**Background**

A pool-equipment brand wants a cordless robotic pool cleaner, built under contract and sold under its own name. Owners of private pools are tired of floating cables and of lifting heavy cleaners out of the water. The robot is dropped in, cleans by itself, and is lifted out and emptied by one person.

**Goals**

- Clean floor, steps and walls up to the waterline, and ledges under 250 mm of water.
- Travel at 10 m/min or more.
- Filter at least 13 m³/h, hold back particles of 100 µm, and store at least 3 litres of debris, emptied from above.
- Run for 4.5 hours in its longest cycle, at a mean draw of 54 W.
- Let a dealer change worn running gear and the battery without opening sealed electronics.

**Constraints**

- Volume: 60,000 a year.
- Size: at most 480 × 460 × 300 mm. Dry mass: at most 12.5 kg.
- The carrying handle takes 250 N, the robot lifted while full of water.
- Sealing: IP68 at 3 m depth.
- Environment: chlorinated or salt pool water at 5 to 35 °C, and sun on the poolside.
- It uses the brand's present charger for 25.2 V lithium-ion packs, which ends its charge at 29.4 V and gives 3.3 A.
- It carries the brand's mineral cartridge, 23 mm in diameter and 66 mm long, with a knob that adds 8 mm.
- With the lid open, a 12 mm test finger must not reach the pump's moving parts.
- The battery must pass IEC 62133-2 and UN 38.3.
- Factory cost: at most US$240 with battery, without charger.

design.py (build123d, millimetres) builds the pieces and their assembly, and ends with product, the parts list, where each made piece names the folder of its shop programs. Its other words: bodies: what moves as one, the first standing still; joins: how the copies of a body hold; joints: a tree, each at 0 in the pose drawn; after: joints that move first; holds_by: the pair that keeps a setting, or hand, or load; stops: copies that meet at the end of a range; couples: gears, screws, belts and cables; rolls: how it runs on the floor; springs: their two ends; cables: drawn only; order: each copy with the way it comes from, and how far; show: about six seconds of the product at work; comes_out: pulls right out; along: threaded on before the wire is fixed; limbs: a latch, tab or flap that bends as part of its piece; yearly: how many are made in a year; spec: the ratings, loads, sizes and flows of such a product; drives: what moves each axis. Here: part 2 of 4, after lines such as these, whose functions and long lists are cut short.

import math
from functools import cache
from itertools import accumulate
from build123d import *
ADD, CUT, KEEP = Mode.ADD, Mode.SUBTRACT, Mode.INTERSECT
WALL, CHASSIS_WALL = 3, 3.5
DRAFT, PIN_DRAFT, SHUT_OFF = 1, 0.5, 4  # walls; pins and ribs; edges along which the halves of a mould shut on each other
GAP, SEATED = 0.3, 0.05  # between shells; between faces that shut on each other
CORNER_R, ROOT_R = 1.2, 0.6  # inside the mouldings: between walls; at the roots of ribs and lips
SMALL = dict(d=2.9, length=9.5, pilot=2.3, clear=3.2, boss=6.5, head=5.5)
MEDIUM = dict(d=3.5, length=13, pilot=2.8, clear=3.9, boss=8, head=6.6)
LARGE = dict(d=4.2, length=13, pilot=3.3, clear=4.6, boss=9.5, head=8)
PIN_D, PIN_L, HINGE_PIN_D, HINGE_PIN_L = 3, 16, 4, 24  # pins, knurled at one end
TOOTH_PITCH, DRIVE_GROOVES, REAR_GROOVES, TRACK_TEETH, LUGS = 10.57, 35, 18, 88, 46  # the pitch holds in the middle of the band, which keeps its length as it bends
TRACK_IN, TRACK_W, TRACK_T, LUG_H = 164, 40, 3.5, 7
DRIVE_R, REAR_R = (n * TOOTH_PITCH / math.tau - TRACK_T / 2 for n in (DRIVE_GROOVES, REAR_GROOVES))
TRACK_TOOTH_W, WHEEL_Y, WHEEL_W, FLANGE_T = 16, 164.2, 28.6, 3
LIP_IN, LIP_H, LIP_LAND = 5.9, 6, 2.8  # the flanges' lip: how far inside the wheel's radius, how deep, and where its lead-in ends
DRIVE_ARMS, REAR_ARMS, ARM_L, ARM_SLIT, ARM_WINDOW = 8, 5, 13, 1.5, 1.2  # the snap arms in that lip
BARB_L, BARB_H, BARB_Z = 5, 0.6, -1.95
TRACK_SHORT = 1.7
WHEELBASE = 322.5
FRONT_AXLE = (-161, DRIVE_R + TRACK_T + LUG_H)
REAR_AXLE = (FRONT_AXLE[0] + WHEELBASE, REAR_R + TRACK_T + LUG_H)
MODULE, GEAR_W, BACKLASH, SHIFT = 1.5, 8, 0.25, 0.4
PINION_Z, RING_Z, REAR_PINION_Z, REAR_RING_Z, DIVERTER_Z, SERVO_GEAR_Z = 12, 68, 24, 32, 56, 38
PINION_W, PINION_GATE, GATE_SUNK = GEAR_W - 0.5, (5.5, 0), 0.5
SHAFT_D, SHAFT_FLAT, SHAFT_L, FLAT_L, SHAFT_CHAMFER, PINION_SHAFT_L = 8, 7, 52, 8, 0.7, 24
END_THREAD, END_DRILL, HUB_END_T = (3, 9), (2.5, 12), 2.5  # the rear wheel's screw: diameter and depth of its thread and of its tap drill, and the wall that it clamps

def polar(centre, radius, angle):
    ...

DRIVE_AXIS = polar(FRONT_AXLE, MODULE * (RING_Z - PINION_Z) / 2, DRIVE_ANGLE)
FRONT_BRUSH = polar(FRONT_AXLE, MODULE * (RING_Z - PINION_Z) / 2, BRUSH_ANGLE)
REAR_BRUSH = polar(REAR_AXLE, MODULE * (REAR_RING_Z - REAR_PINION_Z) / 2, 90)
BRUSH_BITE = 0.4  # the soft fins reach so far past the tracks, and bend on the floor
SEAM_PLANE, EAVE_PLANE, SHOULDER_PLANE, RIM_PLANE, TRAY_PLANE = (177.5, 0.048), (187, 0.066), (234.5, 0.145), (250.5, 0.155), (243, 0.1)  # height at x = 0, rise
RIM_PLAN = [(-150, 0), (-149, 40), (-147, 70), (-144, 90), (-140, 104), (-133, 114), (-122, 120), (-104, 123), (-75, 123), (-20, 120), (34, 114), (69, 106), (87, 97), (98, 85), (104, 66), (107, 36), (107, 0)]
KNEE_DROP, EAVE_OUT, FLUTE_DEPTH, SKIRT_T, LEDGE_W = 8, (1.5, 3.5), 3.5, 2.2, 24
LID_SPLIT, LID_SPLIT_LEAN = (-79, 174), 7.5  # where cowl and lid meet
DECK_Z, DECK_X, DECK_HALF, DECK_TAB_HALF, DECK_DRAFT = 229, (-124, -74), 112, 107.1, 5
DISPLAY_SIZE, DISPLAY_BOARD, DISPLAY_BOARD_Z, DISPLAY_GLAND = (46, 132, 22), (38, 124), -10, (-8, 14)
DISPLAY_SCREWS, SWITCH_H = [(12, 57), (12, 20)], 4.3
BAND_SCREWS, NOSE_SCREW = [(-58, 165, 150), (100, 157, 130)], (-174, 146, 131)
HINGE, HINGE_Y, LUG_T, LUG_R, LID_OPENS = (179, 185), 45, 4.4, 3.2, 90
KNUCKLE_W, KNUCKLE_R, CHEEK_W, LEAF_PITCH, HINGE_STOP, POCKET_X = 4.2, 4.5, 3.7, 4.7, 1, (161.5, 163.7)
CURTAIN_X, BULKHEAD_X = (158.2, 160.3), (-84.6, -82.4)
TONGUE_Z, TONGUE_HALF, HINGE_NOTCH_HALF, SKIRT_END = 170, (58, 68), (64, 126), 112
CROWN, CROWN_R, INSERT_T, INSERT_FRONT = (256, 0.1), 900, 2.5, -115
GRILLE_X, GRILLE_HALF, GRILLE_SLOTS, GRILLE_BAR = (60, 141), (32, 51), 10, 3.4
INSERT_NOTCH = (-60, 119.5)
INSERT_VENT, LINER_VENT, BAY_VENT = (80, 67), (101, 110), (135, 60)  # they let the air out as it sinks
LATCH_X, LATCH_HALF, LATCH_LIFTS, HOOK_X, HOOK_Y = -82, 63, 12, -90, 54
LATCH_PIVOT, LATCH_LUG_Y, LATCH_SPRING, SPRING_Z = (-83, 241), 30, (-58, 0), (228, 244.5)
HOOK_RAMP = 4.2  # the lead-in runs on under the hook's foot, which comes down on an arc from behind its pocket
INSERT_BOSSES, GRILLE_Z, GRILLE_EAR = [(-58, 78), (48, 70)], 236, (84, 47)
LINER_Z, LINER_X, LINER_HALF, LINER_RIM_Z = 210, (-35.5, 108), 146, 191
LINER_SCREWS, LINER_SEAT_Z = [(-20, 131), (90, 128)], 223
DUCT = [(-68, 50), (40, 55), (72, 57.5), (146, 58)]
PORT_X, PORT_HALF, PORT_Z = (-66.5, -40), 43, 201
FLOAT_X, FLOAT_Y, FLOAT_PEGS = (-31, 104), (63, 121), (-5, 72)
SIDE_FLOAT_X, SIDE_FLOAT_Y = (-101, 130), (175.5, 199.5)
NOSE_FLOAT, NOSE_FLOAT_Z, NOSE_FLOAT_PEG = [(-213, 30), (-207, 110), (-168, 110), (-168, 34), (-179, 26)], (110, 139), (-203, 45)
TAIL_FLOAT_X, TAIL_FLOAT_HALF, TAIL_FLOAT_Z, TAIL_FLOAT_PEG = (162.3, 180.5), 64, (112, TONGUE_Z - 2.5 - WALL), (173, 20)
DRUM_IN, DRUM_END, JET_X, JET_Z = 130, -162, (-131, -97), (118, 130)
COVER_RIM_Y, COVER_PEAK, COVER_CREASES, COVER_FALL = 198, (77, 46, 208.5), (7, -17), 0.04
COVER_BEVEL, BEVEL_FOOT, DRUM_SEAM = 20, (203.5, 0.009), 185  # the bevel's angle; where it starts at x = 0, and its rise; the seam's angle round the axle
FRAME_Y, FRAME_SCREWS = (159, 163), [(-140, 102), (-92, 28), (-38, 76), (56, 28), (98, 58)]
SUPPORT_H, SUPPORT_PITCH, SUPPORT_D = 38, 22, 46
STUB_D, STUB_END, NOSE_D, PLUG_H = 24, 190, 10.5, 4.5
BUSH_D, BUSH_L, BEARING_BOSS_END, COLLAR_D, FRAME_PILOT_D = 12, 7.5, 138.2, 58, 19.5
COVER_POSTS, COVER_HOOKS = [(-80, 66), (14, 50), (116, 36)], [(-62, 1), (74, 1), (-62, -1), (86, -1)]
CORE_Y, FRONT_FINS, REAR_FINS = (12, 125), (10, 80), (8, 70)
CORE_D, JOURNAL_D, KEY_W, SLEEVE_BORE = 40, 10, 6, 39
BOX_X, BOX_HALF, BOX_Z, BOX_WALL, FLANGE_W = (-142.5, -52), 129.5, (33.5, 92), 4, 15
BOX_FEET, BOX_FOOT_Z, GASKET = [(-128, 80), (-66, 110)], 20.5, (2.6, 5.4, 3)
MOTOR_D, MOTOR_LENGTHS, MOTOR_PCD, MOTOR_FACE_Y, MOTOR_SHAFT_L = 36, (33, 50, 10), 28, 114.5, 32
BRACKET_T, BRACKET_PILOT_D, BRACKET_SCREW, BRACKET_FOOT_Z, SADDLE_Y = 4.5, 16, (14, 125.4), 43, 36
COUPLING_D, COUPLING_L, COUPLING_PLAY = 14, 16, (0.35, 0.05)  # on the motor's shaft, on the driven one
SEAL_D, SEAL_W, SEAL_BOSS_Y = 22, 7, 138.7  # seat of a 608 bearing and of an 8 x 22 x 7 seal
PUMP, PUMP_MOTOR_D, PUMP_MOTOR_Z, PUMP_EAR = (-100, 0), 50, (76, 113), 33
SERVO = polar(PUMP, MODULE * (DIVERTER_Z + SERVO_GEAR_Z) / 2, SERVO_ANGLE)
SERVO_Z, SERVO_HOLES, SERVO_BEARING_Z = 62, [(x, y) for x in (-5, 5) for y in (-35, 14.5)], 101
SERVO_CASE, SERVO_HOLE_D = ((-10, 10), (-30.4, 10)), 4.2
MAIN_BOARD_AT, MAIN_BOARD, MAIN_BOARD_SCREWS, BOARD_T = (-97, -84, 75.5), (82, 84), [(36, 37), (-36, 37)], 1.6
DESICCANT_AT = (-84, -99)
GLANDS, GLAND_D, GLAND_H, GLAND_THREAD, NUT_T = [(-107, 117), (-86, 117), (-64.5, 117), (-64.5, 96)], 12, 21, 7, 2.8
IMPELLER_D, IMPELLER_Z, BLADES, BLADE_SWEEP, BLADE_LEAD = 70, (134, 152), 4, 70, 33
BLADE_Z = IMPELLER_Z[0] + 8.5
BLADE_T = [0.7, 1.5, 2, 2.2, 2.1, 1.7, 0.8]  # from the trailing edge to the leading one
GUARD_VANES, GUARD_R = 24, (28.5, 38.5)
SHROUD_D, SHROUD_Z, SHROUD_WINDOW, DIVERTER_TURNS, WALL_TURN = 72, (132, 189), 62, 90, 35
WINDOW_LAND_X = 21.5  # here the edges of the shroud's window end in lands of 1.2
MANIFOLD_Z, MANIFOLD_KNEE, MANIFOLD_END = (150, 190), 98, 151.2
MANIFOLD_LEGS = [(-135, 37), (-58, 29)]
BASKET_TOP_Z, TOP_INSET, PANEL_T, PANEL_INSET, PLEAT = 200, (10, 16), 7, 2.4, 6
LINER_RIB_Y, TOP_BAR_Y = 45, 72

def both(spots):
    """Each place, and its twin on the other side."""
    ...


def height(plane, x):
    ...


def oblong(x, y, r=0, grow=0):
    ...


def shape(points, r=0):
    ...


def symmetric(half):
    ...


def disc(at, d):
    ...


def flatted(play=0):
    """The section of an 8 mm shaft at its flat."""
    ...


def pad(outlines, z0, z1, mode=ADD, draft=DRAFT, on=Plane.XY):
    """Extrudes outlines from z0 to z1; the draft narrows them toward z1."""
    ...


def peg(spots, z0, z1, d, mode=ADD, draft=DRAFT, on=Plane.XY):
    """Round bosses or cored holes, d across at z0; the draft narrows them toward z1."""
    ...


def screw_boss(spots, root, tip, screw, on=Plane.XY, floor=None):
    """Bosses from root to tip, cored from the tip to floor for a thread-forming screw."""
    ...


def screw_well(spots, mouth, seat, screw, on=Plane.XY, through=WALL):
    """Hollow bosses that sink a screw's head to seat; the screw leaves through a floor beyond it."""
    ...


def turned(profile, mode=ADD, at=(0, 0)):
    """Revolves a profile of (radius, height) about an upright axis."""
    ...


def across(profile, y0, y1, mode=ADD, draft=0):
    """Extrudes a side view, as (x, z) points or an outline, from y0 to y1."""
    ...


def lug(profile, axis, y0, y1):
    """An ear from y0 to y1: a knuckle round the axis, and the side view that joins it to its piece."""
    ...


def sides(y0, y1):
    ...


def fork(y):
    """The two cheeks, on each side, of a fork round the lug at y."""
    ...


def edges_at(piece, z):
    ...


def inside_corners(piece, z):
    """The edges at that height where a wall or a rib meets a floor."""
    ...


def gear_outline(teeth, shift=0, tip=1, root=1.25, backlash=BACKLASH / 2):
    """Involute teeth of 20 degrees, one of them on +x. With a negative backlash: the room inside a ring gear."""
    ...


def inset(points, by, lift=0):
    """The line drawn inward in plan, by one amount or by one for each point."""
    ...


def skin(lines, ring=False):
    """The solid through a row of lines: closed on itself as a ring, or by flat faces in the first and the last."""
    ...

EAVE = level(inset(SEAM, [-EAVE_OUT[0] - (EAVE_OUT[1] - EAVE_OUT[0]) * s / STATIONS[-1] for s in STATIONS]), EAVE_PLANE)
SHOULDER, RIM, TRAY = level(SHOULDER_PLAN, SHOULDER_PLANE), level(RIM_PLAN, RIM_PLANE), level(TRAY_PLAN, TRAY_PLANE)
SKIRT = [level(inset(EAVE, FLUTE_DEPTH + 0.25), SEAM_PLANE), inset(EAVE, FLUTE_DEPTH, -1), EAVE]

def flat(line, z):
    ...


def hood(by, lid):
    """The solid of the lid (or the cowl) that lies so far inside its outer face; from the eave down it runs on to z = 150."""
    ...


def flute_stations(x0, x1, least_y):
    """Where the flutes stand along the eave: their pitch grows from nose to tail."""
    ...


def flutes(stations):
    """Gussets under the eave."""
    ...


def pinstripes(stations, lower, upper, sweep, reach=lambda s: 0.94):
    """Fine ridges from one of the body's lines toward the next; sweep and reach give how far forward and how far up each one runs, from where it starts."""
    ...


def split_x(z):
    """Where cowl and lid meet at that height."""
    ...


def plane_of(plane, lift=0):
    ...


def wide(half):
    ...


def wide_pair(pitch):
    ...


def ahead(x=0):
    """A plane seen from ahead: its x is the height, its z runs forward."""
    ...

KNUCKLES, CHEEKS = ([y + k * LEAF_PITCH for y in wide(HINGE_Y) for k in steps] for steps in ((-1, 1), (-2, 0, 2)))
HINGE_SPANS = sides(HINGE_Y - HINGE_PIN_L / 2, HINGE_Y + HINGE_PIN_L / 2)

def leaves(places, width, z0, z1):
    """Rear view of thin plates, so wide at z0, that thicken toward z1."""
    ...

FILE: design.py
def bare_board(size, holes, d=SMALL["clear"]):
    with BuildPart() as board:
        pad(oblong(wide(size[0] / 2), wide(size[1] / 2)), 0, BOARD_T, draft=0)
        peg(holes, 0, BOARD_T, d, CUT, 0)
    return board.part


def make_display_board():
    return bare_board(DISPLAY_BOARD, both(DISPLAY_SCREWS))


# ---- Lid

def grille_outline(grow):
    return shape(symmetric([(GRILLE_X[0] - grow, GRILLE_HALF[0] + grow), (GRILLE_X[1] + grow, GRILLE_HALF[1] + grow)]), 2 + grow)


def insert_seat(x):
    """Height of the pad under the lid's tray that an insert screw bears on."""
    return height(TRAY_PLANE, x) - WALL - 0.6


def make_lid():
    (x, z), (px, pz), tray = HINGE, LATCH_PIVOT, height(TRAY_PLANE, LATCH_PIVOT[0])
    with BuildPart() as tongue:
        add(skin([flat(inset(EAVE, 0.6), TONGUE_Z), inset(EAVE, 0.25, 0.2), inset(EAVE, 4.1, 1), flat(inset(EAVE, 2.9), TONGUE_Z)], ring=True))
        pad(shape(symmetric([(TONGUE_Z - 1, TONGUE_HALF[0]), (205, TONGUE_HALF[1])])), -160, -200, KEEP, 0, ahead())
    with BuildPart() as curtain:  # with the bulkhead at the front, it keeps the pump from drawing past the filter
        pad(oblong(CURTAIN_X, wide(160)), height(SEAM_PLANE, CURTAIN_X[1]) + 0.3, 245, draft=-PIN_DRAFT)
        add(skin([flat(inset(EAVE, FLUTE_DEPTH + 1.2), top) for top in (150, 270)]), mode=KEEP)
    with BuildPart() as cheeks:  # on their stops they bear the 36 N at the lid's tip that would tip the robot over
        across(disc(HINGE, 2 * KNUCKLE_R) + shape([(x - HINGE_STOP - 0.15, z), (x - HINGE_STOP + 0.07, TONGUE_Z), (x + 8, TONGUE_Z), (x + 8, z + 40), (x - 13, z + 40), (x - KNUCKLE_R, z)]), -60, 60)
        pad(leaves(CHEEKS, CHEEK_W, TONGUE_Z - 1, z + 41), -160, -190, KEEP, 0, ahead())
    with BuildPart() as fittings:
        screw_boss(both(LINER_SCREWS), 262, LINER_SEAT_Z + WALL, MEDIUM)
        screw_boss(both([GRILLE_EAR]), 255, GRILLE_Z + WALL, SMALL)
        peg([LATCH_SPRING], SPRING_Z[0] - 2.5, 240, 12, draft=-DRAFT)
        for bx, by in INSERT_BOSSES:
            peg(both([(bx, by)]), insert_seat(bx) + 3, insert_seat(bx), 8)
        pad(oblong(BULKHEAD_X, wide(DECK_HALF - 2)), DECK_Z + 0.4, 245, draft=-DRAFT)
        pad([oblong(BULKHEAD_X, span, 0, -0.1) for span in sides(DECK_TAB_HALF + 0.4, 165)], height(SHOULDER_PLANE, BULKHEAD_X[0]) - WALL, 245, draft=-DRAFT)
        add([curtain.part, cheeks.part])
        add(hood(WALL / 2, True), mode=KEEP)
    with BuildPart() as lid:
        add(skin([*SKIRT, SHOULDER, RIM, TRAY]))
        add(hood(WALL, True), mode=CUT)
        across([(split_x(150), 150), (-230, 150), (-230, 280), (split_x(280), 280)], -200, 200, CUT)
        pad(oblong((160, 200), wide(SKIRT_END)), 160, height(EAVE_PLANE, 170) - 2.5, CUT)
        add([tongue.part, fittings.part])
        pad([oblong((x - 10, x + 10), (y - KNUCKLE_W / 2 - 0.6, y + KNUCKLE_W / 2 + 0.6)) for y in KNUCKLES], TONGUE_Z - 1, z + KNUCKLE_R + 0.6, CUT, PIN_DRAFT)
        across(disc(HINGE, HINGE_PIN_D - 0.02), -60, 60, CUT)
        for y0, y1 in sides(HINGE_SPANS[0][1] - 0.4, TONGUE_HALF[1]):  # ways for the pins
            across(disc(HINGE, HINGE_PIN_D + 0.4), y0, y1, CUT)
        for y0, y1 in sides(LATCH_LUG_Y - LUG_T / 2, LATCH_LUG_Y + LUG_T / 2):
            lug([(px - LUG_R, pz), (px - LUG_R - 0.3, tray - 1), (px + LUG_R + 3, tray - 1), (px + LUG_R, pz)], LATCH_PIVOT, y0, y1)
        across(disc(LATCH_PIVOT, PIN_D + 0.2), -40, 40, CUT)
        peg([LATCH_SPRING], SPRING_Z[0], 242, 7.6, CUT, -DRAFT)
        for bx, by in INSERT_BOSSES:
            peg(both([(bx, by)]), insert_seat(bx) - 1, insert_seat(bx) + 6, SMALL["clear"], CUT, 0)
        pad(grille_outline(GAP), 240, 275, CUT, PIN_DRAFT)
        stations = flute_stations(LID_SPLIT[0] + 3, 190, SKIRT_END + 2)
        sweep = lambda s: min(5 + 0.2 * (s - stations[0]), 45)
        add(flutes(stations))
        add(pinstripes(stations[1:], EAVE, SHOULDER, sweep))
        add(pinstripes([s - sweep(s) for s in stations[3:-3]], SHOULDER, RIM, lambda s: min(6 + 0.25 * (s - stations[0]), 42)))
    return lid.part


def crown(by):
    """What lies under the insert's crowned face."""
    with BuildPart() as vault:
        with BuildSketch(Plane(plane_of(CROWN).origin, (0, 1, 0), plane_of(CROWN).x_dir).offset(-150)):
            with BuildLine():
                sag = 140 ** 2 / 2 / CROWN_R
                ThreePointArc((-140, -sag - by), (0, -by), (140, -sag - by))
                Polyline((140, -sag - by), (140, -60), (-140, -60), (-140, -sag - by))
            make_face()
        extrude(amount=300)
    return vault.part


def insert_outline(by):
    """Plan of the top insert: round shoulders at the front, two ears at the rear with the grille's notch between."""
    side = [(-88, 121.2), (-20, 118), (32, 111), (62, 103), (77, 94), (85, 82), (89, 62)]
    normals = [(0, 1), (0.08, 1), (0.2, 0.98), (0.4, 0.92), (0.7, 0.7), (0.93, 0.37), (1, -0.8)]
    side = [(x - by * a, y - by * b) for (x, y), (a, b) in zip(side, normals)]
    nose, notch = (INSERT_FRONT + by, 90), (45 - by, 46 + by * 0.8)
    with BuildSketch() as outline:
        with BuildLine():
            for way in (1, -1):
                ear = [(x, way * y) for x, y in side]
                ThreePointArc((nose[0], way * nose[1]), (-107 + by * 0.75, way * (111 - by * 0.66)), ear[0])
                Spline(*ear)
                Line(ear[-1], (notch[0], way * notch[1]))
            for x, y in (nose, notch):
                Line((x, -y), (x, y))
        make_face()
    return outline.sketch


@cache
def insert_body(by):
    with BuildPart() as body:
        loft([Pos(0, 0, z) * insert_outline(by + lean) for z, lean in ((228, -0.6), (268, 1.6))], ruled=True)
        add(crown(by), mode=KEEP)
    return body.part


def make_insert():
    with BuildPart() as bosses:
        for x, y in both(INSERT_BOSSES):  # wide pilots, as polycarbonate wants them
            screw_boss([(x, y)], 262, height(TRAY_PLANE, x) - 1, SMALL | {"pilot": 2.55})
        add(crown(INSERT_T / 2), mode=KEEP)
    with BuildPart() as insert:
        add(insert_body(0))
        add(insert_body(INSERT_T), mode=CUT)
        add(bosses.part)
        split(bisect_by=plane_of(TRAY_PLANE))
        pad(oblong((-130, LATCH_X + 0.7), wide(LATCH_HALF + 0.5), 7), 225, 255, CUT, PIN_DRAFT)
        peg(both([INSERT_NOTCH]), 225, 255, 6, CUT, PIN_DRAFT)
        peg(both([INSERT_VENT]), 270, 255, 2.6, CUT, PIN_DRAFT)
    return insert.part


def make_latch():
    """Lifting its front edge draws the hooks forward out of the cowl's pockets; the spring lies under its tail."""
    (px, pz), catch, end = LATCH_PIVOT, DECK_Z - WALL - 0.8, LATCH_SPRING[0] + 5.5
    tail = [(px - 6, 7.85), (end, 7.85), (end, 10.4), (LATCH_X - 0.75, 10.4), (LATCH_X - 0.75, 11.5), (px - 9, 11.5), (px - 9, 10)]  # x, and height over the tray
    tip, foot = HOOK_X + 2.4, catch - 3.5
    with BuildPart() as fittings:
        pad([oblong((HOOK_X - 3.2, HOOK_X), (y - 5, y + 5)) for y in wide(HOOK_Y)], 248, foot, draft=PIN_DRAFT)
        for y0, y1 in sides(HOOK_Y - 4.5, HOOK_Y + 4.5):
            across(oblong((HOOK_X - 1, tip), (foot, catch)), y0, y1)
        across([(tip, catch - 0.6), (tip - HOOK_RAMP, foot), (tip, foot)], -LATCH_HALF, LATCH_HALF, CUT)
        pad(oblong((INSERT_FRONT + 0.6, INSERT_FRONT + 3), wide(LATCH_HALF - 3)), 248, 238.5)
        for y0, y1 in fork(LATCH_LUG_Y):
            lug([(px - LUG_R, pz), (px + 0.2, pz), (px + 0.2, pz + 8), (px - LUG_R - 1, pz + 8)], LATCH_PIVOT, y0, y1)
        add(crown(INSERT_T / 2), mode=KEEP)
    with BuildPart() as latch:
        pad(oblong((INSERT_FRONT + 0.2, LATCH_X - 0.7), wide(LATCH_HALF), 6.5) + oblong((INSERT_FRONT + 0.2, LATCH_X - 12), wide(LATCH_HALF), 2.5), 236, 252, draft=PIN_DRAFT)
        add(crown(0), mode=KEEP)
        add(crown(INSERT_T), mode=CUT)
        add(fittings.part)
        across([(x, height(TRAY_PLANE, x) + up) for x, up in tail], -9, 9)
        peg([LATCH_SPRING], SPRING_Z[1] + 1.5, SPRING_Z[1], 8)
        peg([LATCH_SPRING], SPRING_Z[1] + 1, SPRING_Z[1] - 2.5, 4.4, draft=8)
        across(disc(LATCH_PIVOT, PIN_D - 0.06), 15, 45, CUT)
        across(disc(LATCH_PIVOT, PIN_D - 0.06), -45, -15, CUT)
    return latch.part


def make_latch_spring():
    with BuildPart() as spring:
        turned([(2.8, 0), (3.5, 0), (3.5, SPRING_Z[1] - SPRING_Z[0]), (2.8, SPRING_Z[1] - SPRING_Z[0])])
    return spring.part


def make_grille():
    """Its slots make a nozzle of 3200 mm2."""
    (x0, x1), crest = GRILLE_X, RIM_PLAN[-1][0]
    pitch = [(2 * half - 2) / GRILLE_SLOTS for half in GRILLE_HALF]
    corners = (x0 + 3, pitch[0], -1), (x1 - 3, pitch[1], -1), (x1 - 3, pitch[1], 1), (x0 + 3, pitch[0], 1)
    with BuildPart() as grille:
        pad(grille_outline(0), GRILLE_Z, 272, draft=PIN_DRAFT)
        pad(oblong((GRILLE_EAR[0] - 4.5, GRILLE_EAR[0] + 4.5), wide(GRILLE_EAR[1] + 4.5), 4), GRILLE_Z, GRILLE_Z + WALL)
        across([(x0 - 2, height(TRAY_PLANE, x0) + 1), (crest, height(RIM_PLANE, crest) + 1.2), (x1 + 2, height(SHOULDER_PLANE, x1) + 4), (x1 + 2, 280), (x0 - 2, 280)], -60, 60, CUT)
        pad([shape([(x, (k - (GRILLE_SLOTS - 1 - way) / 2) * p - way * GRILLE_BAR / 2) for x, p, way in corners]) for k in range(GRILLE_SLOTS)], 270, GRILLE_Z - 1, CUT, PIN_DRAFT)
        peg(both([GRILLE_EAR]), GRILLE_Z, GRILLE_Z + WALL, SMALL["clear"], CUT, 0)
    return grille.part


def duct_outline(grow):
    ends = {0: -grow, len(DUCT) - 1: grow}
    return shape(symmetric([(x + ends.get(k, 0), y + grow) for k, (x, y) in enumerate(DUCT)]), 3 + grow)


FLOAT_HOLES = [(x, sum(FLOAT_Y) / 2) for x in FLOAT_PEGS]

def make_liner():
    """Closes the lid from below: a rim round the basket, and the duct from the pump's port to the grille."""
    top = LINER_Z + WALL
    with BuildPart() as liner:
        pad(duct_outline(2.8), LINER_Z, 265, draft=PIN_DRAFT)
        pad(oblong((LINER_X[0], LINER_X[0] + 2.8), wide(LINER_HALF - 8)), top, 250, draft=PIN_DRAFT)
        pad(oblong(LINER_X, wide(LINER_HALF), 8), top, LINER_RIM_Z, draft=PIN_DRAFT)
        pad(oblong(LINER_X, wide(LINER_HALF), 8, -2.3), LINER_RIM_Z, LINER_Z, CUT, PIN_DRAFT)
        pad(duct_outline(0.5), 266, top, CUT, PIN_DRAFT)
        fillet([edge for edge in inside_corners(liner, top) if abs(edge.center().Y) < LINER_HALF - 9], CORNER_R)
        add(hood(WALL + 0.4, True), mode=KEEP)
        pad([oblong((LINER_X[0] + 1, LINER_X[1] - 1), (y - 1.1, y + 1.1)) for y in wide(LINER_RIB_Y)], LINER_Z + 1, BASKET_TOP_Z + 0.2)  # they hold the basket down on its seat
        fillet(inside_corners(liner, LINER_Z), CORNER_R)
        pad(oblong((LINER_X[1] - 24, LINER_X[1] - 22), wide(LINER_HALF - 1)), LINER_Z + 1, LINER_Z - 3)
        pad(oblong(PORT_X, wide(PORT_HALF), 2, 2.5), LINER_Z + 1, PORT_Z)
        pad(oblong(PORT_X, wide(PORT_HALF), 2), PORT_Z, top + 1, CUT)
        pad(oblong((PORT_X[0] - 1, PORT_X[1] + 1), wide(1)), top, PORT_Z + 0.5, draft=PIN_DRAFT)
        peg(both([LINER_VENT]), top, LINER_Z, 5, CUT)
        screw_well(both(LINER_SCREWS), LINER_Z + 0.5, LINER_SEAT_Z, MEDIUM)
        peg(both(FLOAT_HOLES), top - 1, top + 14, 4.4, draft=PIN_DRAFT)
    return liner.part


def make_float():
    """A wedge under the lid's tray, built about its middle so that it serves both sides."""
    half = (FLOAT_Y[1] - FLOAT_Y[0]) / 2
    with BuildPart() as block:
        pad(oblong(FLOAT_X, wide(half), 6), 0, 40)
        split(bisect_by=plane_of(TRAY_PLANE, -7 - LINER_Z - WALL), keep=Keep.BOTTOM)
        peg([(x, 0) for x in FLOAT_PEGS], 0, 40, 4, CUT, 0)
    return block.part


def make_nose_float():
    with BuildPart() as block:
        pad(shape(symmetric(NOSE_FLOAT), 4), *NOSE_FLOAT_Z)
        peg(both([NOSE_FLOAT_PEG]), *NOSE_FLOAT_Z, 4, CUT, 0)
    return block.part


def make_tail_float():
    """Pressed up against the band's hinge pocket, it also shuts the two windows there."""
    with BuildPart() as block:
        pad(oblong(TAIL_FLOAT_X, wide(TAIL_FLOAT_HALF), 3), *TAIL_FLOAT_Z[::-1])
        peg(both([TAIL_FLOAT_PEG]), TAIL_FLOAT_Z[1], TAIL_FLOAT_Z[1] - 19, 4, CUT, 0)
    return block.part


# ---- Running gear. Its pieces are built with z running outward from the robot's middle.

def loop(short=0):
    """The centres that the track goes round, each drawn in by so much, and the slope of its upper run."""
    return (FRONT_AXLE[0] + short, FRONT_AXLE[1]), (REAR_AXLE[0] - short, REAR_AXLE[1]), 2 * math.degrees(math.atan((DRIVE_R - REAR_R) / (WHEELBASE - 2 * short)))


TOP_RUN = loop()[2]


def teardrop(grow, short=0):
    """Side view of what the track goes round."""
    nose, tail, slope = loop(short)
    ends = [(nose, DRIVE_R + grow, (90 - slope, 180, 270)), (tail, REAR_R + grow, (-90, 0, 90 - slope))]
    front, rear = ([polar(centre, r, a) for a in angles] for centre, r, angles in ends)
    with BuildSketch() as outline:
        with BuildLine():
            ThreePointArc(*front)
            Line(front[-1], rear[0])
            ThreePointArc(*rear)
            Line(rear[-1], front[0])
        make_face()
    return outline.sketch


def track_runs(short=0):
    """Lengths of the arcs and straights in the middle of the band, from the nose by way of the floor."""
    slope, straight, front, rear = loop(short)[2], WHEELBASE - 2 * short, DRIVE_R + TRACK_T / 2, REAR_R + TRACK_T / 2
    return [math.pi / 2 * front, straight, math.radians(180 - slope) * rear, straight, math.radians(90 + slope) * front]


def on_track(count):
    """So many places on the inner face of the track as moulded, evenly spaced in the middle of its band; their x points outward."""
    (nose, tail, slope), starts, places = loop(TRACK_SHORT), [0, *accumulate(track_runs(TRACK_SHORT))], []
    for s in (starts[-1] * k / count for k in range(count)):
        run = max(k for k in range(5) if s >= starts[k])
        centre, r, angle = [(nose, DRIVE_R, 180), (nose, DRIVE_R, 270), (tail, REAR_R, 270), (tail, REAR_R, 90 - slope), (nose, DRIVE_R, 90 - slope)][run]
        s -= starts[run]
        angle += 0 if run % 2 else math.degrees(s / (r + TRACK_T / 2))
        places.append(Location((*polar(polar(centre, r, angle), s * (run % 2), angle + 90), 0), angle))
    return places


def make_track():
    """Built about its middle plane, so that it serves both sides."""
    half, top = TRACK_W / 2, TRACK_T + LUG_H
    cleat = shape(symmetric([(1, 2.4), (TRACK_T + 1, 2.4), (top - 1, 3.5), (top - 0.8, 1), (top, 0.7)]))
    tooth = shape(symmetric([(-2.6, 2.3), (1, 3.4)]))
    with BuildPart() as track:
        pad(teardrop(TRACK_T, TRACK_SHORT), -half, half, draft=0)
        pad(teardrop(0, TRACK_SHORT), -half, half, CUT, 0)
        pad([place * cleat for place in on_track(LUGS)], -half, half, draft=0)
        pad([place * tooth for place in on_track(TRACK_TEETH)], -TRACK_TOOTH_W / 2, TRACK_TOOTH_W / 2, draft=0)
    return track.part


def wheel_rim(r, grooves):
    """A smooth inner rim on the web, and a ribbed outer one that the track's teeth lie in, with a bead for the flange; a groove lies on -x."""
    web = GEAR_W + WALL
    bead = [(r - 5.2, WHEEL_W), (r - 5.8, WHEEL_W - 1), (r - 5.8, WHEEL_W - 1.8), (r - 5.25, WHEEL_W - 1.85), (r - 5.28, WHEEL_W - 3.2), (r - 5.85, WHEEL_W - 6.5)]
    turned([(0, 0), (r - 0.2, 0), (r - 0.03, web), (r - 3, web), (r - 3.3, WHEEL_W), *bead, (r - 6, web), (0, web)])
    rib = shape(symmetric([(r - 4, 1.75), (r - 0.08, 1.4)]))
    pad([Rot(0, 0, 180 + 360 * (k + 0.5) / grooves) * rib for k in range(grooves)], web, WHEEL_W, draft=PIN_DRAFT)


def arm_windows(r, arms):
    """The slots through a flange that free its snap arms, down to the faces of their barbs."""
    lip = r - LIP_IN
    half = math.degrees((ARM_L + ARM_SLIT) / 2 / lip)
    with BuildSketch() as outline:
        with PolarLocations(0, arms, 180 / arms):
            SlotArc(Edge.make_circle(lip + ARM_WINDOW / 2 - 0.1, start_angle=-half, end_angle=half), ARM_WINDOW)
    with BuildPart() as windows:
        pad(outline.sketch, BARB_Z, FLANGE_T + 1, draft=-SHUT_OFF)
    return windows.part


def wheel_flange(r, arms):
    """Snaps into a wheel's rim by hand once the track is on: its lip centres it, and arms slit out of the lip carry the barbs.
    The track's teeth then run between it and the inner rim."""
    lip = r - LIP_IN
    tips = [Rot(0, 0, 360 * (k + 0.5) / arms + math.degrees(ARM_L / 2 / lip)) for k in range(arms)]
    barb = Plane.XZ * shape([(lip - 0.3, 0.1 - LIP_H), (lip + BARB_H, -LIP_LAND), (lip + BARB_H, -1), (lip - 0.3, -1)]).face()
    with BuildPart() as flange:
        turned([(r - 0.2, 0), (r - 0.3, FLANGE_T), (r - 8, FLANGE_T), (r - 7.85, -LIP_H), (lip - 0.2, -LIP_H), (lip, -LIP_LAND), (lip, 0)])
        fillet(edges_at(flange, 0).sort_by(SortBy.RADIUS)[0], ROOT_R)
        revolve([tip * barb for tip in tips], -Axis.Z, math.degrees(BARB_L / lip))
        add(arm_windows(r, arms), mode=CUT)
        pad([tip * oblong((lip - 3, lip + BARB_H + 0.3), wide(ARM_SLIT / 2)) for tip in tips], -LIP_H, FLANGE_T, CUT)
    return flange.part


def make_drive_flange():
    return wheel_flange(DRIVE_R, DRIVE_ARMS)


def make_rear_flange():
    return wheel_flange(REAR_R, REAR_ARMS)


def make_drive_wheel():
    web, hub = GEAR_W + WALL, STUB_END - WHEEL_Y - 0.3
    window = shape([polar((0, 0), r, a) for r, a in ((22, -18), (46, -27), (47, 0), (46, 27), (22, 18))], 4)
    with BuildPart() as wheel:
        wheel_rim(DRIVE_R, DRIVE_GROOVES)
        pad(gear_outline(RING_Z, SHIFT, 1.25, 0.85, -BACKLASH / 2), 0, GEAR_W, CUT, 0)
        turned([(0, 0), (14.9, 0), (15.1, GEAR_W), (15.1, web), (14.8, hub), (0, hub)])
        pad([Rot(0, 0, 90 * k + a) * oblong((14, DRIVE_R - 4.5), wide(1.1)) for k in range(4) for a in (35, 55)], web - 1, web + 9)
        pad([Rot(0, 0, 90 * k) * window for k in range(4)], web + 0.5, GEAR_W - 0.5, CUT)
        peg([(0, 0)], 0, hub, STUB_D + 0.3, CUT, PIN_DRAFT)
    return wheel.part


def shaft_seat(mouth, flat_from, end, tight=0.06):
    """The bore of a hub on a shaft: a tapered lead-in from its mouth, then a seat with the shaft's flat."""
    if mouth != flat_from:
        peg([(0, 0)], flat_from, mouth, SHAFT_D + 0.3, CUT, -DRAFT)
    pad(flatted(-tight), end, flat_from, CUT, 0 if tight > 0 else -PIN_DRAFT)


REAR_SHAFT_Y = CORE_Y[1] + WALL + 0.8
SHAFT_Y, PINION_SHAFT_Y = (WHEEL_Y + GEAR_W - 0.7 - length for length in (SHAFT_L, PINION_SHAFT_L))  # inner ends of the front brush's shaft and of the drive pinion's
REAR_SEAT_END = REAR_SHAFT_Y + SHAFT_L - WHEEL_Y


def make_rear_wheel():
    """Turns its shaft by the flat, and is kept on it by a screw with a locking patch in the shaft's end."""
    web, end = GEAR_W + WALL, REAR_SEAT_END
    with BuildPart() as wheel:
        wheel_rim(REAR_R, REAR_GROOVES)
        peg([(0, 0)], 0, GEAR_W, 2 * REAR_R - 6, CUT)
        turned([(0, 0), (7, 0), (7.2, GEAR_W), (7.2, web), (6.8, end + HUB_END_T), (0, end + HUB_END_T)])
        fillet(inside_corners(wheel, GEAR_W), CORNER_R)
        pad([Rot(0, 0, 60 * k + 20) * oblong((6, REAR_R - 4.5), wide(1)) for k in range(6)], web - 1, end + 1)
        shaft_seat(0, end - FLAT_L, end)
        peg([(0, 0)], end + HUB_END_T, end, END_THREAD[0] + 0.4, CUT, PIN_DRAFT)
    return wheel.part


def make_pinion():
    with BuildPart() as pinion:
        pad(gear_outline(PINION_Z, SHIFT, 0.85), 0, PINION_W, draft=0)
        shaft_seat(0, 0, GEAR_W)
        peg([PINION_GATE], PINION_W, PINION_W - GATE_SUNK, 3, CUT, 30)  # takes the gate's vestige; the other face runs on the bush
    return pinion.part


def spur_gear(teeth, width, tip=1):
    """A cored gear whose hub is as long as a shaft's flat."""
    with BuildPart() as gear:
        pad(gear_outline(teeth, tip=tip), 0, width, draft=0)
        peg([(0, 0)], width, 2.5, MODULE * teeth - 9, CUT)
        peg([(0, 0)], 2, FLAT_L, 14.5)
        shaft_seat(0, 0, FLAT_L)
    return gear.part


def make_rear_pinion():
    return spur_gear(REAR_PINION_Z, GEAR_W, 0.8)


def make_plug():
    """Keeps a wheel on its stub, and the diverter in its cover."""
    with BuildPart() as plug:
        turned([(NOSE_D / 2 + 0.1, 0), (16, 0), (15.6, 2.5), (8, 3), (7, PLUG_H), (LARGE["clear"] / 2, PLUG_H), (LARGE["clear"] / 2, 1.5), (NOSE_D / 2 + 0.1, 1.5)])
    return plug.part


def make_bush():
    """Water-lubricated; its flange lies above z = 0, shut in between the frame and a gear, wheel or hub."""
    bore, r = SHAFT_D / 2 + 0.15, BUSH_D / 2 + 0.04
    with BuildPart() as bush:
        turned([(bore + 0.4, 1), (8, 1), (8, 0), (r, 0), (r, 0.6 - BUSH_L), (r - 0.4, -BUSH_L), (bore + 0.3, -BUSH_L), (bore, 0.4 - BUSH_L), (bore, 0.6)])
        peg([polar((0, 0), r - 0.4, 60 * k + 30) for k in range(6)], 0.5, 1.2 - BUSH_L, 1, draft=0)  # ribs that its seat crushes
    return bush.part


def flatted_shaft(length):
    with BuildPart() as shaft:
        peg([(0, 0)], 0, length, SHAFT_D, draft=0)
        chamfer(shaft.edges().filter_by(GeomType.CIRCLE), SHAFT_CHAMFER)
        for z0, z1 in ((0, FLAT_L), (length - FLAT_L, length)):
            pad(oblong((SHAFT_FLAT - SHAFT_D / 2, SHAFT_D), wide(SHAFT_D)), z0, z1, CUT, 0)
    return shaft.part


def make_shaft():
    return flatted_shaft(SHAFT_L)


def make_rear_shaft():
    """Tapped M3 for the rear wheel's screw."""
    (d, tapped), (core, drilled) = END_THREAD, END_DRILL
    with BuildPart() as shaft:
        add(flatted_shaft(SHAFT_L))
        peg([(0, 0)], SHAFT_L, SHAFT_L - tapped, d, CUT, 0)
        turned([(0, SHAFT_L), (core / 2, SHAFT_L), (core / 2, SHAFT_L - drilled + 0.3 * core), (0, SHAFT_L - drilled)], CUT)
    return shaft.part


def make_pinion_shaft():
    """Runs wet in one bush of the side frame; its coupling rests on the motor's shaft, so that it finds its own line."""
    return flatted_shaft(PINION_SHAFT_L)


def run_height(x, way):
    """Height of the track's inner face on its upper (1) or lower (-1) run."""
    upper = FRONT_AXLE[1] + (DRIVE_R - (x - FRONT_AXLE[0]) * math.sin(math.radians(TOP_RUN))) / math.cos(math.radians(TOP_RUN))
    return upper if way > 0 else TRACK_T + LUG_H


HOOKS = [(x, run_height(x, way) - way * 13, way) for x, way in COVER_HOOKS]  # x, height of the barbed face, the way it looks


@cache
def side_frame():
    (inner, outer), (fx, fz) = FRAME_Y, FRONT_AXLE
    with BuildPart() as drum:
        peg([FRONT_AXLE], inner + 1, DRUM_IN, 2 * DRIVE_R, draft=PIN_DRAFT)
        peg([FRONT_AXLE], DRUM_IN, inner + 1, 2 * DRIVE_R - 5.5, CUT, PIN_DRAFT)
        pad(Pos(*FRONT_AXLE) * Rot(0, 0, DRUM_SEAM) * shape(symmetric([(DRIVE_R - 0.8, 0), (DRIVE_R + 0.5, 0.9)])), DRUM_IN, inner, CUT, 0)
        pad(oblong((DRUM_END - 1, -100), (0, 140)), DRUM_IN - 1, inner + 2, CUT)
        pad(oblong((NOSE_SCREW[0] - 5.5, -100), (0, 140)), DRUM_IN - 1, NOSE_SCREW[1] + 5.5, CUT)  # a way for the driver
    with BuildPart() as frame:
        pad(teardrop(1.5) + disc(REAR_BRUSH, COLLAR_D + 7.5), inner, outer, draft=0)
        add(drum.part)
        peg([REAR_BRUSH], inner, DRUM_IN, COLLAR_D + 6.5, draft=PIN_DRAFT)
        peg([REAR_BRUSH], DRUM_IN, inner, COLLAR_D + 0.6, CUT, PIN_DRAFT)
        peg([FRONT_BRUSH, REAR_AXLE], inner, BEARING_BOSS_END, BUSH_D + 6.5, draft=PIN_DRAFT)
        peg([DRIVE_AXIS], inner, 150.5, FRAME_PILOT_D, draft=PIN_DRAFT)  # the pilot in the chassis
        peg([DRIVE_AXIS], outer - BUSH_L, 150, COUPLING_D + 1, CUT, -DRAFT)
        peg([FRONT_BRUSH, REAR_AXLE, DRIVE_AXIS], BEARING_BOSS_END, outer, BUSH_D - 0.8, CUT)
        peg([FRONT_BRUSH, REAR_AXLE, DRIVE_AXIS], outer, outer - BUSH_L - 0.2, BUSH_D, CUT, 0)
        peg([FRONT_BRUSH, REAR_AXLE], BEARING_BOSS_END, BEARING_BOSS_END + BUSH_L + 0.2, BUSH_D, CUT, 0)
        turned([(0, outer), (15, outer), (15, outer + 1), (STUB_D / 2, outer + 1), (STUB_D / 2 - 0.23, STUB_END - 0.6), (STUB_D / 2 - 0.8, STUB_END), (NOSE_D / 2, STUB_END), (NOSE_D / 2 - 0.1, STUB_END + 1.5), (0, STUB_END + 1.5)], at=FRONT_AXLE)
        turned([(0, inner), (9, inner), (8.7, STUB_END - WALL), (4.7, STUB_END - WALL), (4.5, STUB_END - 13), (0, STUB_END - 13)], CUT, FRONT_AXLE)
        peg([FRONT_AXLE], STUB_END + 1.5, STUB_END - 10.5, LARGE["pilot"], CUT, PIN_DRAFT)
        for way in (1, -1):  # skids behind both runs of the track, and ribs between them
            pad(shape([(x, run_height(x, way) - way * by) for x, by in ((fx + 42, 0.3), (REAR_AXLE[0] - 24, 0.3), (REAR_AXLE[0] - 24, 3.1), (fx + 42, 3.1))]), outer, TRACK_IN + 11)
        pad([oblong((x - 1.2, x + 1.2), (run_height(x, -1) + 2, run_height(x, 1) - 2)) for x in (-99, -50, -8, 36, 66, 107, 128)], outer, TRACK_IN + 10)
        peg(FRAME_SCREWS, inner, outer, LARGE["clear"], CUT, 0)
        peg(COVER_POSTS, inner, outer, 7.3, CUT, 0)
        pad([oblong((x - 6.5, x + 6.5), (z, z - way * 4.2)) for x, z, way in HOOKS], inner, outer, CUT, 0)
    return frame.part


def make_left_frame():
    return side_frame()


def make_right_frame():
    return mirror(side_frame(), Plane.XY)


@cache
def cover_body(by):
    """A low pyramid over the teardrop, whose ridges are the two crossing creases, with a bevel round its edge."""
    one, two = (Vector(-math.sin(math.radians(a)), math.cos(math.radians(a))) for a in COVER_CREASES)
    rise, foot = math.tan(math.radians(COVER_BEVEL)), plane_of(BEVEL_FOOT, -by / math.cos(math.radians(COVER_BEVEL)))
    with BuildPart() as bevel:
        loft([foot.offset(inward * rise) * teardrop(-0.5 - inward, TRACK_SHORT) for inward in (-30, 22)], ruled=True)
    with BuildPart() as body:
        pad(teardrop(-0.5 - by, TRACK_SHORT), COVER_RIM_Y - by, COVER_PEAK[2] + 1, draft=4)
        add(bevel.part, mode=KEEP)
        for fall in (one + two, one - two, two - one, -one - two):
            split(bisect_by=Plane(COVER_PEAK, z_dir=fall * COVER_FALL + Vector(0, 0, 1)).offset(-by), keep=Keep.BOTTOM)
    return body.part


@cache
def side_cover():
    inner, outer = FRAME_Y
    with BuildPart() as fittings:
        peg(COVER_POSTS, outer, 210, 10, draft=-PIN_DRAFT)
        peg(COVER_POSTS, outer, inner - 1, 7, draft=2)
        peg(COVER_POSTS, inner - 1, 210, 4.6, CUT, PIN_DRAFT)
        for x, z, way in HOOKS:  # snap arms; their barbs hold by sloping faces, so that prying frees them
            pad(oblong((x - 6.3, x + 6.3), (z + way * 0.25, z - way * 2.85)), 210, inner - 3.5, draft=PIN_DRAFT)
            pad(oblong((x - 6, x + 6), (z + way * 1, z - way)), 210, COVER_RIM_Y, draft=PIN_DRAFT)
            pad(shape([(inner, z - way), (inner, z - way * 0.25), (inner - 0.6, z + way * 0.75), (inner - 3.4, z - way * 0.5), (inner - 3.4, z - way)]), -5.5, 5.5, draft=0, on=ahead(x))
        add(cover_body(1.2) + Pos(0, 50, 175) * Box(400, 120, 46), mode=KEEP)
    with BuildPart() as cover:
        add(cover_body(0))
        add(cover_body(WALL), mode=CUT)
        add(fittings.part)
    return cover.part


def make_left_cover():
    return side_cover()


def make_right_cover():
    return mirror(side_cover(), Plane.XY)


def make_side_float():
    """On the posts of a side cover, between the track's runs; built about its middle plane, so that it serves both sides."""
    half = (SIDE_FLOAT_Y[1] - SIDE_FLOAT_Y[0]) / 2
    with BuildPart() as block:
        pad(shape([(x, run_height(x, way) - way * 4.5) for way in (1, -1) for x in SIDE_FLOAT_X[::way]], 4), -half, half, draft=0)
        pad([oblong((x - 7.5, x + 7.5), (z - way * 5, z + way * 14), 2) for x, z, way in HOOKS], -half, half, CUT, 0)
        peg(COVER_POSTS, -half, half, 9.6, CUT, 0)
    return block.part


# ---- Brushes

CORE_L = CORE_Y[1] - CORE_Y[0]


def key_slots(play=0.1, draft=DRAFT):
    """Two slots in the open end of a core or sleeve, for the keys of its end cap."""
    pad(oblong(wide(CORE_D / 2 + 1.7), wide(KEY_W / 2 + play)), CORE_L, CORE_L - 5, CUT, draft)


def brush_sleeve(axis, fins, twist):
    """A soft sleeve with slanted fins, each slit into five blades; the sign of twist is its hand."""
    blades, hub, r = 5, CORE_D / 2 + WALL, axis[1] + BRUSH_BITE
    slant, step = math.atan(math.radians(twist) * (r - 6) / CORE_L), CORE_L / blades
    reach = (step - 2.2) / 2 / math.cos(slant)
    tip = math.sqrt(r * r - (reach * abs(math.sin(slant)) + 0.7) ** 2)
    with BuildPart() as blade:
        pad(shape(symmetric([(hub - 4.5, 1.4), (tip, 0.7)])), -reach, reach, draft=0)
    with BuildPart() as sleeve:
        peg([(0, 0)], 0, CORE_L, 2 * hub, draft=0)
        add([Rot(0, 0, 360 * j / fins + twist * (k + 0.5) / blades) * Pos(0, 0, step * (k + 0.5)) * Rot(-math.degrees(slant), 0, 0) * blade.part for j in range(fins) for k in range(blades)])
        peg([(0, 0)], CORE_L, 0, SLEEVE_BORE, CUT, PIN_DRAFT)  # stretched onto the core
        key_slots()
    return sleeve.part


def make_left_front_sleeve():
    return brush_sleeve(FRONT_BRUSH, *FRONT_FINS)


def make_right_front_sleeve():
    return brush_sleeve(FRONT_BRUSH, FRONT_FINS[0], -FRONT_FINS[1])


def make_left_rear_sleeve():
    return brush_sleeve(REAR_BRUSH, *REAR_FINS)


def make_right_rear_sleeve():
    return brush_sleeve(REAR_BRUSH, REAR_FINS[0], -REAR_FINS[1])


def make_brush_core():
    with BuildPart() as core:
        peg([(0, 0)], CORE_L, 0, CORE_D, draft=PIN_DRAFT)
        turned([(0, 0), (JOURNAL_D / 2, 0), (JOURNAL_D / 2 - 0.1, -10), (JOURNAL_D / 2 - 0.6, -10.6), (0, -10.6)])
        peg([(0, 0)], CORE_L, WALL, CORE_D - 2 * WALL, CUT, PIN_DRAFT)
        peg([(0, 0)], WALL, -8, JOURNAL_D - 5.5, CUT)
        peg([polar((0, 0), 12.5, 60 * k) for k in range(6)], WALL, 0, 6.5, CUT)  # they flood and drain it
        key_slots(0.2, SHUT_OFF)
    return core.part


def end_cap(d):
    """The flange, spigot and keys of a cap, on the core's open end at z = 0."""
    bore = CORE_D / 2 - WALL + 0.04
    turned([(0, 0), (bore - 2.4, 0), (bore - 2.2, -10), (bore - 0.6, -10), (bore - 0.09, -9.3), (bore, 0), (d / 2, 0), (d / 2, WALL), (0, WALL)])
    pad([oblong((way * (bore - 1), way * (CORE_D / 2 + 1.5)), wide(KEY_W / 2)) for way in (1, -1)], 0, -2.5)


def make_brush_hub():
    start, end = SHAFT_Y - CORE_Y[1], BEARING_BOSS_END - 1.4 - CORE_Y[1]
    with BuildPart() as hub:
        end_cap(CORE_D + 6)
        turned([(0, start - 2.5), (7, start - 2.5), (7.2, 0), (7.2, WALL), (7, end), (0, end)])
        shaft_seat(end, start + FLAT_L, start, -0.1)
    return hub.part


def make_brush_gear():
    """The rear brush's end: a ring gear, whose outside runs in the side frame's collar."""
    with BuildPart() as gear:
        end_cap(COLLAR_D)
        peg([(0, 0)], WALL, WALL + GEAR_W, COLLAR_D)
        pad(gear_outline(REAR_RING_Z, 0, 1.1, 0.7, -BACKLASH / 2), WALL, WALL + GEAR_W, CUT, 0)
    return gear.part


def make_centre_support():
    """Hangs from the chassis between two brush halves; y is up."""
    r, reach = SUPPORT_D / 2, CORE_Y[0] - 0.5
    with BuildPart() as support:
        for way in (1, -1):
            pad(disc((0, 0), SUPPORT_D - 1) + oblong(wide(SUPPORT_PITCH / 2), (0, SUPPORT_H)), 0, way * WALL / 2, draft=0)
            turned([(r - 2.8, 0), (r, 0), (r - 0.2, way * 9), (r - 2.6, way * 9)])
            peg([(0, 0)], 0, way * reach, JOURNAL_D + 6)
        fillet([edge for z in wide(WALL / 2) for edge in inside_corners(support, z)], WALL / 2)
        peg(wide_pair(SUPPORT_PITCH), -SUPPORT_H, 4.5 - r, MEDIUM["boss"], draft=0, on=Plane.XZ)
        peg(wide_pair(SUPPORT_PITCH), -SUPPORT_H, 2.5 - r, MEDIUM["pilot"], CUT, PIN_DRAFT, Plane.XZ)
        for way in (1, -1):
            peg([(0, 0)], way * reach, 0, JOURNAL_D + 0.35, CUT, PIN_DRAFT)
    return support.part


# ---- Sealed motor unit

def box_outline(grow):
    return oblong(BOX_X, wide(BOX_HALF), 8, grow)


BOX_SCREWS = [(x, y) for x in (BOX_X[0] - 10.5, BOX_X[1] + 10.5) for y in range(-100, 101, 40)] + both([(sum(BOX_X) / 2, BOX_HALF + 10.5), (BOX_X[0] - 1, BOX_HALF + 8), (BOX_X[1] + 1, BOX_HALF + 8)])
BRACKET_SCREWS = both([(DRIVE_AXIS[0] + way * BRACKET_SCREW[0], BRACKET_SCREW[1]) for way in (1, -1)])
BOX_TOP = BOX_Z[1] + BOX_WALL
PUMP_SEAL_Z = PUMP_MOTOR_Z[1] + BOX_WALL
PUMP_SCREWS = both([(PUMP[0], PUMP_EAR)])
SERVO_SCREWS = [(SERVO[0] + x, SERVO[1] + y) for x, y in SERVO_HOLES]
BOARD_SCREWS = [(MAIN_BOARD_AT[0] + x, MAIN_BOARD_AT[1] + y) for x, y in both(MAIN_BOARD_SCREWS)]
DRIVE_SEAL_Y, SERVO_SEAL_Z = SEAL_BOSS_Y - 0.5 - SEAL_W, SERVO_BEARING_Z + 2 * SEAL_W + 0.4


def desiccant_outline(grow=0):
    return oblong(wide(15), wide(25), 4, grow)


def saddles(root, tip):
    """Ribs from root to tip, hollowed to the cans of both gear motors."""
    with BuildPart() as ribs:
        pad([oblong((DRIVE_AXIS[0] - 10, DRIVE_AXIS[0] + 10), (y - 1.4, y + 1.4)) for y in wide(SADDLE_Y)], root, tip, draft=PIN_DRAFT)
        across(disc(DRIVE_AXIS, MOTOR_D), -50, 50, CUT)
    return ribs.part


def make_motor_box():
    floor, top = BOX_Z
    with BuildPart() as box:
        pad(box_outline(BOX_WALL), top, floor - BOX_WALL, draft=PIN_DRAFT)
        pad(box_outline(FLANGE_W), top, top - 4.4)
        fillet(inside_corners(box, top - 4.4), BOX_WALL / 2)
        for side in (1, -1):
            peg([DRIVE_AXIS], side * BOX_HALF, side * SEAL_BOSS_Y, SEAL_D + 8.5, on=Plane.XZ)
        pad(box_outline(0), top, floor, CUT, PIN_DRAFT)
        fillet(edges_at(box, floor), BOX_WALL / 2)
        pad(box_outline(GASKET[1] + 0.7) - box_outline(GASKET[0] - 0.7), top, top - 0.8 * GASKET[2], CUT, 0)
        peg(BOX_SCREWS, top - 4, top - 13, MEDIUM["boss"])
        peg(BOX_SCREWS, top, top - 10.5, MEDIUM["pilot"], CUT, PIN_DRAFT)
        screw_boss(both(BOX_FEET), floor - BOX_WALL + 0.5, BOX_FOOT_Z, MEDIUM, floor=floor - 2.2)
        pad(Pos(*DESICCANT_AT) * desiccant_outline(2), floor - 0.5, floor + 7)
        pad(Pos(*DESICCANT_AT) * desiccant_outline(), floor + 7, floor, CUT)
        screw_boss(BRACKET_SCREWS, floor - 0.5, BRACKET_FOOT_Z, MEDIUM, floor=floor - 1.3)
        add(saddles(floor - 0.5, floor + 7))
        pad([oblong((DRIVE_AXIS[0] - 10.2, DRIVE_AXIS[0] + 10.2), span) for span in sides(BOX_HALF - 2.2, BOX_HALF + 1)], floor - 0.5, DRIVE_AXIS[1] + 11, draft=PIN_DRAFT)
        pad([oblong((BOX_X[0] - 1, BOX_X[1] + 1), (y - 1.3, y + 1.3)) for y in wide(45) + (0,)], floor - BOX_WALL + 0.5, BOX_FOOT_Z + 1)
        for side in (1, -1):
            pilot = BRACKET_PILOT_D / 2 + 0.05  # one core forms the seats of the bracket's pilot and of the seal
            turned_across = [(0, BOX_HALF - 2.5), (pilot, BOX_HALF - 2.5), (pilot, DRIVE_SEAL_Y), (SEAL_D / 2, DRIVE_SEAL_Y), (SEAL_D / 2, SEAL_BOSS_Y - 0.5), (SEAL_D / 2 + 0.4, SEAL_BOSS_Y), (0, SEAL_BOSS_Y)]
            revolve(Pos(DRIVE_AXIS[0], 0, DRIVE_AXIS[1]) * shape([(r, side * y) for r, y in turned_across]), Axis((DRIVE_AXIS[0], 0, DRIVE_AXIS[1]), (0, 1, 0)), mode=CUT)
    return box.part


def make_box_gasket():
    """As moulded: the cover squeezes it by a fifth."""
    with BuildPart() as gasket:
        pad(box_outline(GASKET[1]) - box_outline(GASKET[0]), 0, GASKET[2], draft=0)
        fillet(gasket.edges().group_by(Axis.Z)[0] + gasket.edges().group_by(Axis.Z)[-1], 0.8)
    return gasket.part


def seal_tower(at, room_d, room_top, seat, seals):
    """A tower on the cover: a room below for what drives the shaft, and a bore from seat up, with two lip seals from the height seals."""
    r, bore, top = room_d / 2, SEAL_D / 2, seals + 2 * SEAL_W + 1
    outer = max(r + BOX_WALL, bore + 4.3)
    turned([(0, BOX_TOP - 1), (outer + 0.3, BOX_TOP - 1), (outer, seat - 1), (bore + 4.2, seat + 0.5), (bore + 3.7, top), (0, top)], at=at)
    turned([(0, BOX_Z[1] - 1), (r + 0.3, BOX_Z[1] - 1), (r, room_top), (7.4, room_top), (7.5, seat), (bore, seat), (bore, seals + 0.1), (bore + 0.13, top - 0.6), (bore + 0.55, top), (0, top)], CUT, at)

def make_box_cover():
    under, legs = BOX_Z[1], MANIFOLD_Z[0] - WALL
    with BuildPart() as cover:
        pad(box_outline(FLANGE_W), under, BOX_TOP)
        pad(box_outline(-0.4) - box_outline(-2.6), under, under - 3, draft=0)
        pad([oblong((BOX_X[0] - 4, BOX_X[1] + 4), (y - 1.3, y + 1.3)) for y in (-105, -80, -55)], BOX_TOP - 1, BOX_TOP + 7)
        guard = [Pos(*PUMP) * Rot(0, 0, 360 * (k + 0.5) / GUARD_VANES) * oblong(GUARD_R, wide(1.2)) for k in range(GUARD_VANES)]
        pad(guard, BOX_TOP - 1, SHROUD_Z[0] - 0.8, draft=PIN_DRAFT)  # 8 apart, they keep fingers from the impeller's inlet
        seal_tower(PUMP, PUMP_MOTOR_D + 0.3, PUMP_MOTOR_Z[1] + 0.2, PUMP_SEAL_Z, PUMP_SEAL_Z)
        seal_tower(SERVO, SEAL_D, SERVO_BEARING_Z - WALL, SERVO_BEARING_Z, SERVO_SEAL_Z)
        peg([polar(SERVO, SEAL_D / 2 + 0.5, 60 * k) for k in range(6)], SERVO_BEARING_Z - 0.5, SERVO_SEAL_Z - 0.9, 1.2, draft=0)  # ribs that the bearings crush
        add(saddles(under + 0.5, DRIVE_AXIS[1] + 13))
        peg(both(MANIFOLD_LEGS), legs, BOX_TOP - 1, 9.5, draft=-DRAFT)
        peg(both(MANIFOLD_LEGS), under, legs - 14, 6, CUT)
        peg(both(MANIFOLD_LEGS), legs, legs - 11, MEDIUM["pilot"], CUT, PIN_DRAFT)
        screw_boss(PUMP_SCREWS, under + 0.5, PUMP_MOTOR_Z[0] + WALL, MEDIUM)
        peg(SERVO_SCREWS, SERVO_Z + 2.5, under + 0.5, SMALL["boss"], draft=-PIN_DRAFT)
        peg(SERVO_SCREWS, SERVO_Z + 2.5, SERVO_Z + 0.3, SERVO_HOLE_D - 0.05)  # spigots in its ears centre the servo under the spindle
        peg(SERVO_SCREWS, SERVO_Z + 0.3, under - 6, SMALL["pilot"], CUT, PIN_DRAFT)
        screw_boss(BOARD_SCREWS, under + 0.5, MAIN_BOARD_AT[2] + BOARD_T, SMALL)
        peg(BOX_SCREWS, BOX_TOP, under, MEDIUM["clear"] + 0.1, CUT, PIN_DRAFT)
        peg(GLANDS, BOX_TOP, under, GLAND_D + 0.3, CUT, PIN_DRAFT)
    return cover.part


MOTOR_SCREWS = [polar((0, 0), MOTOR_PCD / 2, 90 * k) for k in range(4)]


def make_motor_bracket():
    """On the gear motor's face: its 22 mm pilot and four M3 holes on a circle of 28; y is up. Its nose centres the shaft in the seal."""
    foot, screw, nose = BRACKET_FOOT_Z - DRIVE_AXIS[1], BRACKET_SCREW[1] - MOTOR_FACE_Y, DRIVE_SEAL_Y - 0.4 - MOTOR_FACE_Y
    r = BRACKET_PILOT_D / 2
    with BuildPart() as bracket:
        pad(oblong(wide(19.5), wide(19), 3), 0, BRACKET_T, draft=PIN_DRAFT)
        turned([(0, BRACKET_T), (r + 0.12, BRACKET_T), (r, nose - 4.5), (r, nose - 0.8), (r - 0.6, nose), (0, nose)])
        for way in (1, -1):
            x = way * BRACKET_SCREW[0]
            pad(oblong((x - 3.6, x + 3.6), (foot, foot + WALL), 0, 0.05), BRACKET_T, screw + 3.3, draft=PIN_DRAFT)
            pad(shape([(x + way * a, screw + b) for a, b in ((0.9, 3.4), (4, 1.5), (4, 3.4))]), 1 - foot, -foot - WALL - 1, CUT, 0, Plane.XZ)  # clears the box's corner
            peg([(x, screw)], 1 - foot, -foot - WALL - 1, MEDIUM["clear"], CUT, 0, Plane.XZ)
        peg([(0, 0)], 0, 2.6, 22.1, CUT, 0)
        peg([(0, 0)], nose, 2, SHAFT_D + 2.6, CUT)
        peg(MOTOR_SCREWS, 0, BRACKET_T, 3.3, CUT, 0)
    return bracket.part


def coupling_bore(past=0):
    """A lead-in and a loose half for the motor's shaft, then a close half; it runs past both ends by so much."""
    loose, close = COUPLING_PLAY
    with BuildPart() as bore:
        pad(flatted(close), COUPLING_L / 2, COUPLING_L + past, draft=0)
        pad(flatted(loose), 0, COUPLING_L / 2, draft=0)
        turned([(0, -past), (4.8, -past), (4.8, 0.1), (3, 1.3), (0, 1.3)])
    return bore.part


def make_coupling():
    """Fixed on the driven shaft with retaining compound; it slips over the motor's flatted 8 mm shaft with 0.35 of play, which takes up some offset."""
    with BuildPart() as coupling:
        peg([(0, 0)], 0, COUPLING_L, COUPLING_D, draft=0)
        add(coupling_bore(), mode=CUT)
    return coupling.part


def make_main_board():
    return bare_board(MAIN_BOARD, both(MAIN_BOARD_SCREWS))


# ---- Pump

def blade_sections(inner, outer, under=0):
    """Radial sections along one faired helical blade of the impeller, or along what lies so far under its middle."""
    steps, sections = len(BLADE_T) - 1, []
    for k, thick in enumerate(BLADE_T):
        a = (BLADE_SWEEP + 0.4 * bool(under)) * (k / steps - 0.5)
        sections.append(Rot(0, 0, a) * Pos(0, 0, BLADE_Z - BLADE_LEAD * a / 360) * (Plane.XZ * oblong((inner, outer), (-under, 0) if under else wide(thick / 2))))
    return sections


def make_impeller():
    foot, top = IMPELLER_Z
    with BuildPart() as blade:
        loft(blade_sections(6, IMPELLER_D / 2))
    with BuildPart() as impeller:
        turned([(0, foot), (7.8, foot), (8, BLADE_Z), (7.75, top - 1.5), (6, top), (0, top)])
        add([Rot(0, 0, 360 * k / BLADES) * blade.part for k in range(BLADES)])
        shaft_seat(foot, top - 2.5 - FLAT_L, top - 2.5, -0.1)
        peg([(0, 0)], top - 3, top, 4.3, CUT, 0)
    return impeller.part


def make_diverter():
    """The impeller's shroud. Its window faces the lid's duct. On a wall the servo turns it by WALL_TURN: one side jet opens,
    and four fifths of the water still leave by the grille. The full turn sweeps steps and ledges with half of the water."""
    (foot, top), r, nose = SHROUD_Z, SHROUD_D / 2, MANIFOLD_Z[1] + 2.6 + 1.5
    with BuildPart() as diverter:
        pad(gear_outline(DIVERTER_Z), foot, foot + 6, draft=0)
        peg([(0, 0)], foot + 5, top, SHROUD_D + 6, draft=PIN_DRAFT)
        peg([(0, 0)], top, nose, NOSE_D, draft=PIN_DRAFT)
        turned([(0, foot), (r + 2.5, foot), (r + 0.8, foot + 1.5), (r + 0.1, foot + 4), (r - 0.35, top - WALL), (4.6, top - WALL), (4.4, top - 9), (0, top - 9)], CUT)
        fillet(edges_at(diverter, top - WALL), CORNER_R)
        peg([(0, 0)], nose, nose - 11.5, LARGE["pilot"], CUT, PIN_DRAFT)
        pad(oblong((MANIFOLD_Z[0], top - WALL - 0.2), wide(SHROUD_WINDOW / 2), 3), -r - 6, -15, CUT, on=ahead())
        pad(oblong((MANIFOLD_Z[0] + 0.6, top - WALL - 0.8), wide(SHROUD_WINDOW / 2 + 2), 1), -r - 6, -WINDOW_LAND_X, CUT, on=ahead())
    return diverter.part


def make_servo_gear():
    return spur_gear(SERVO_GEAR_Z, 6)
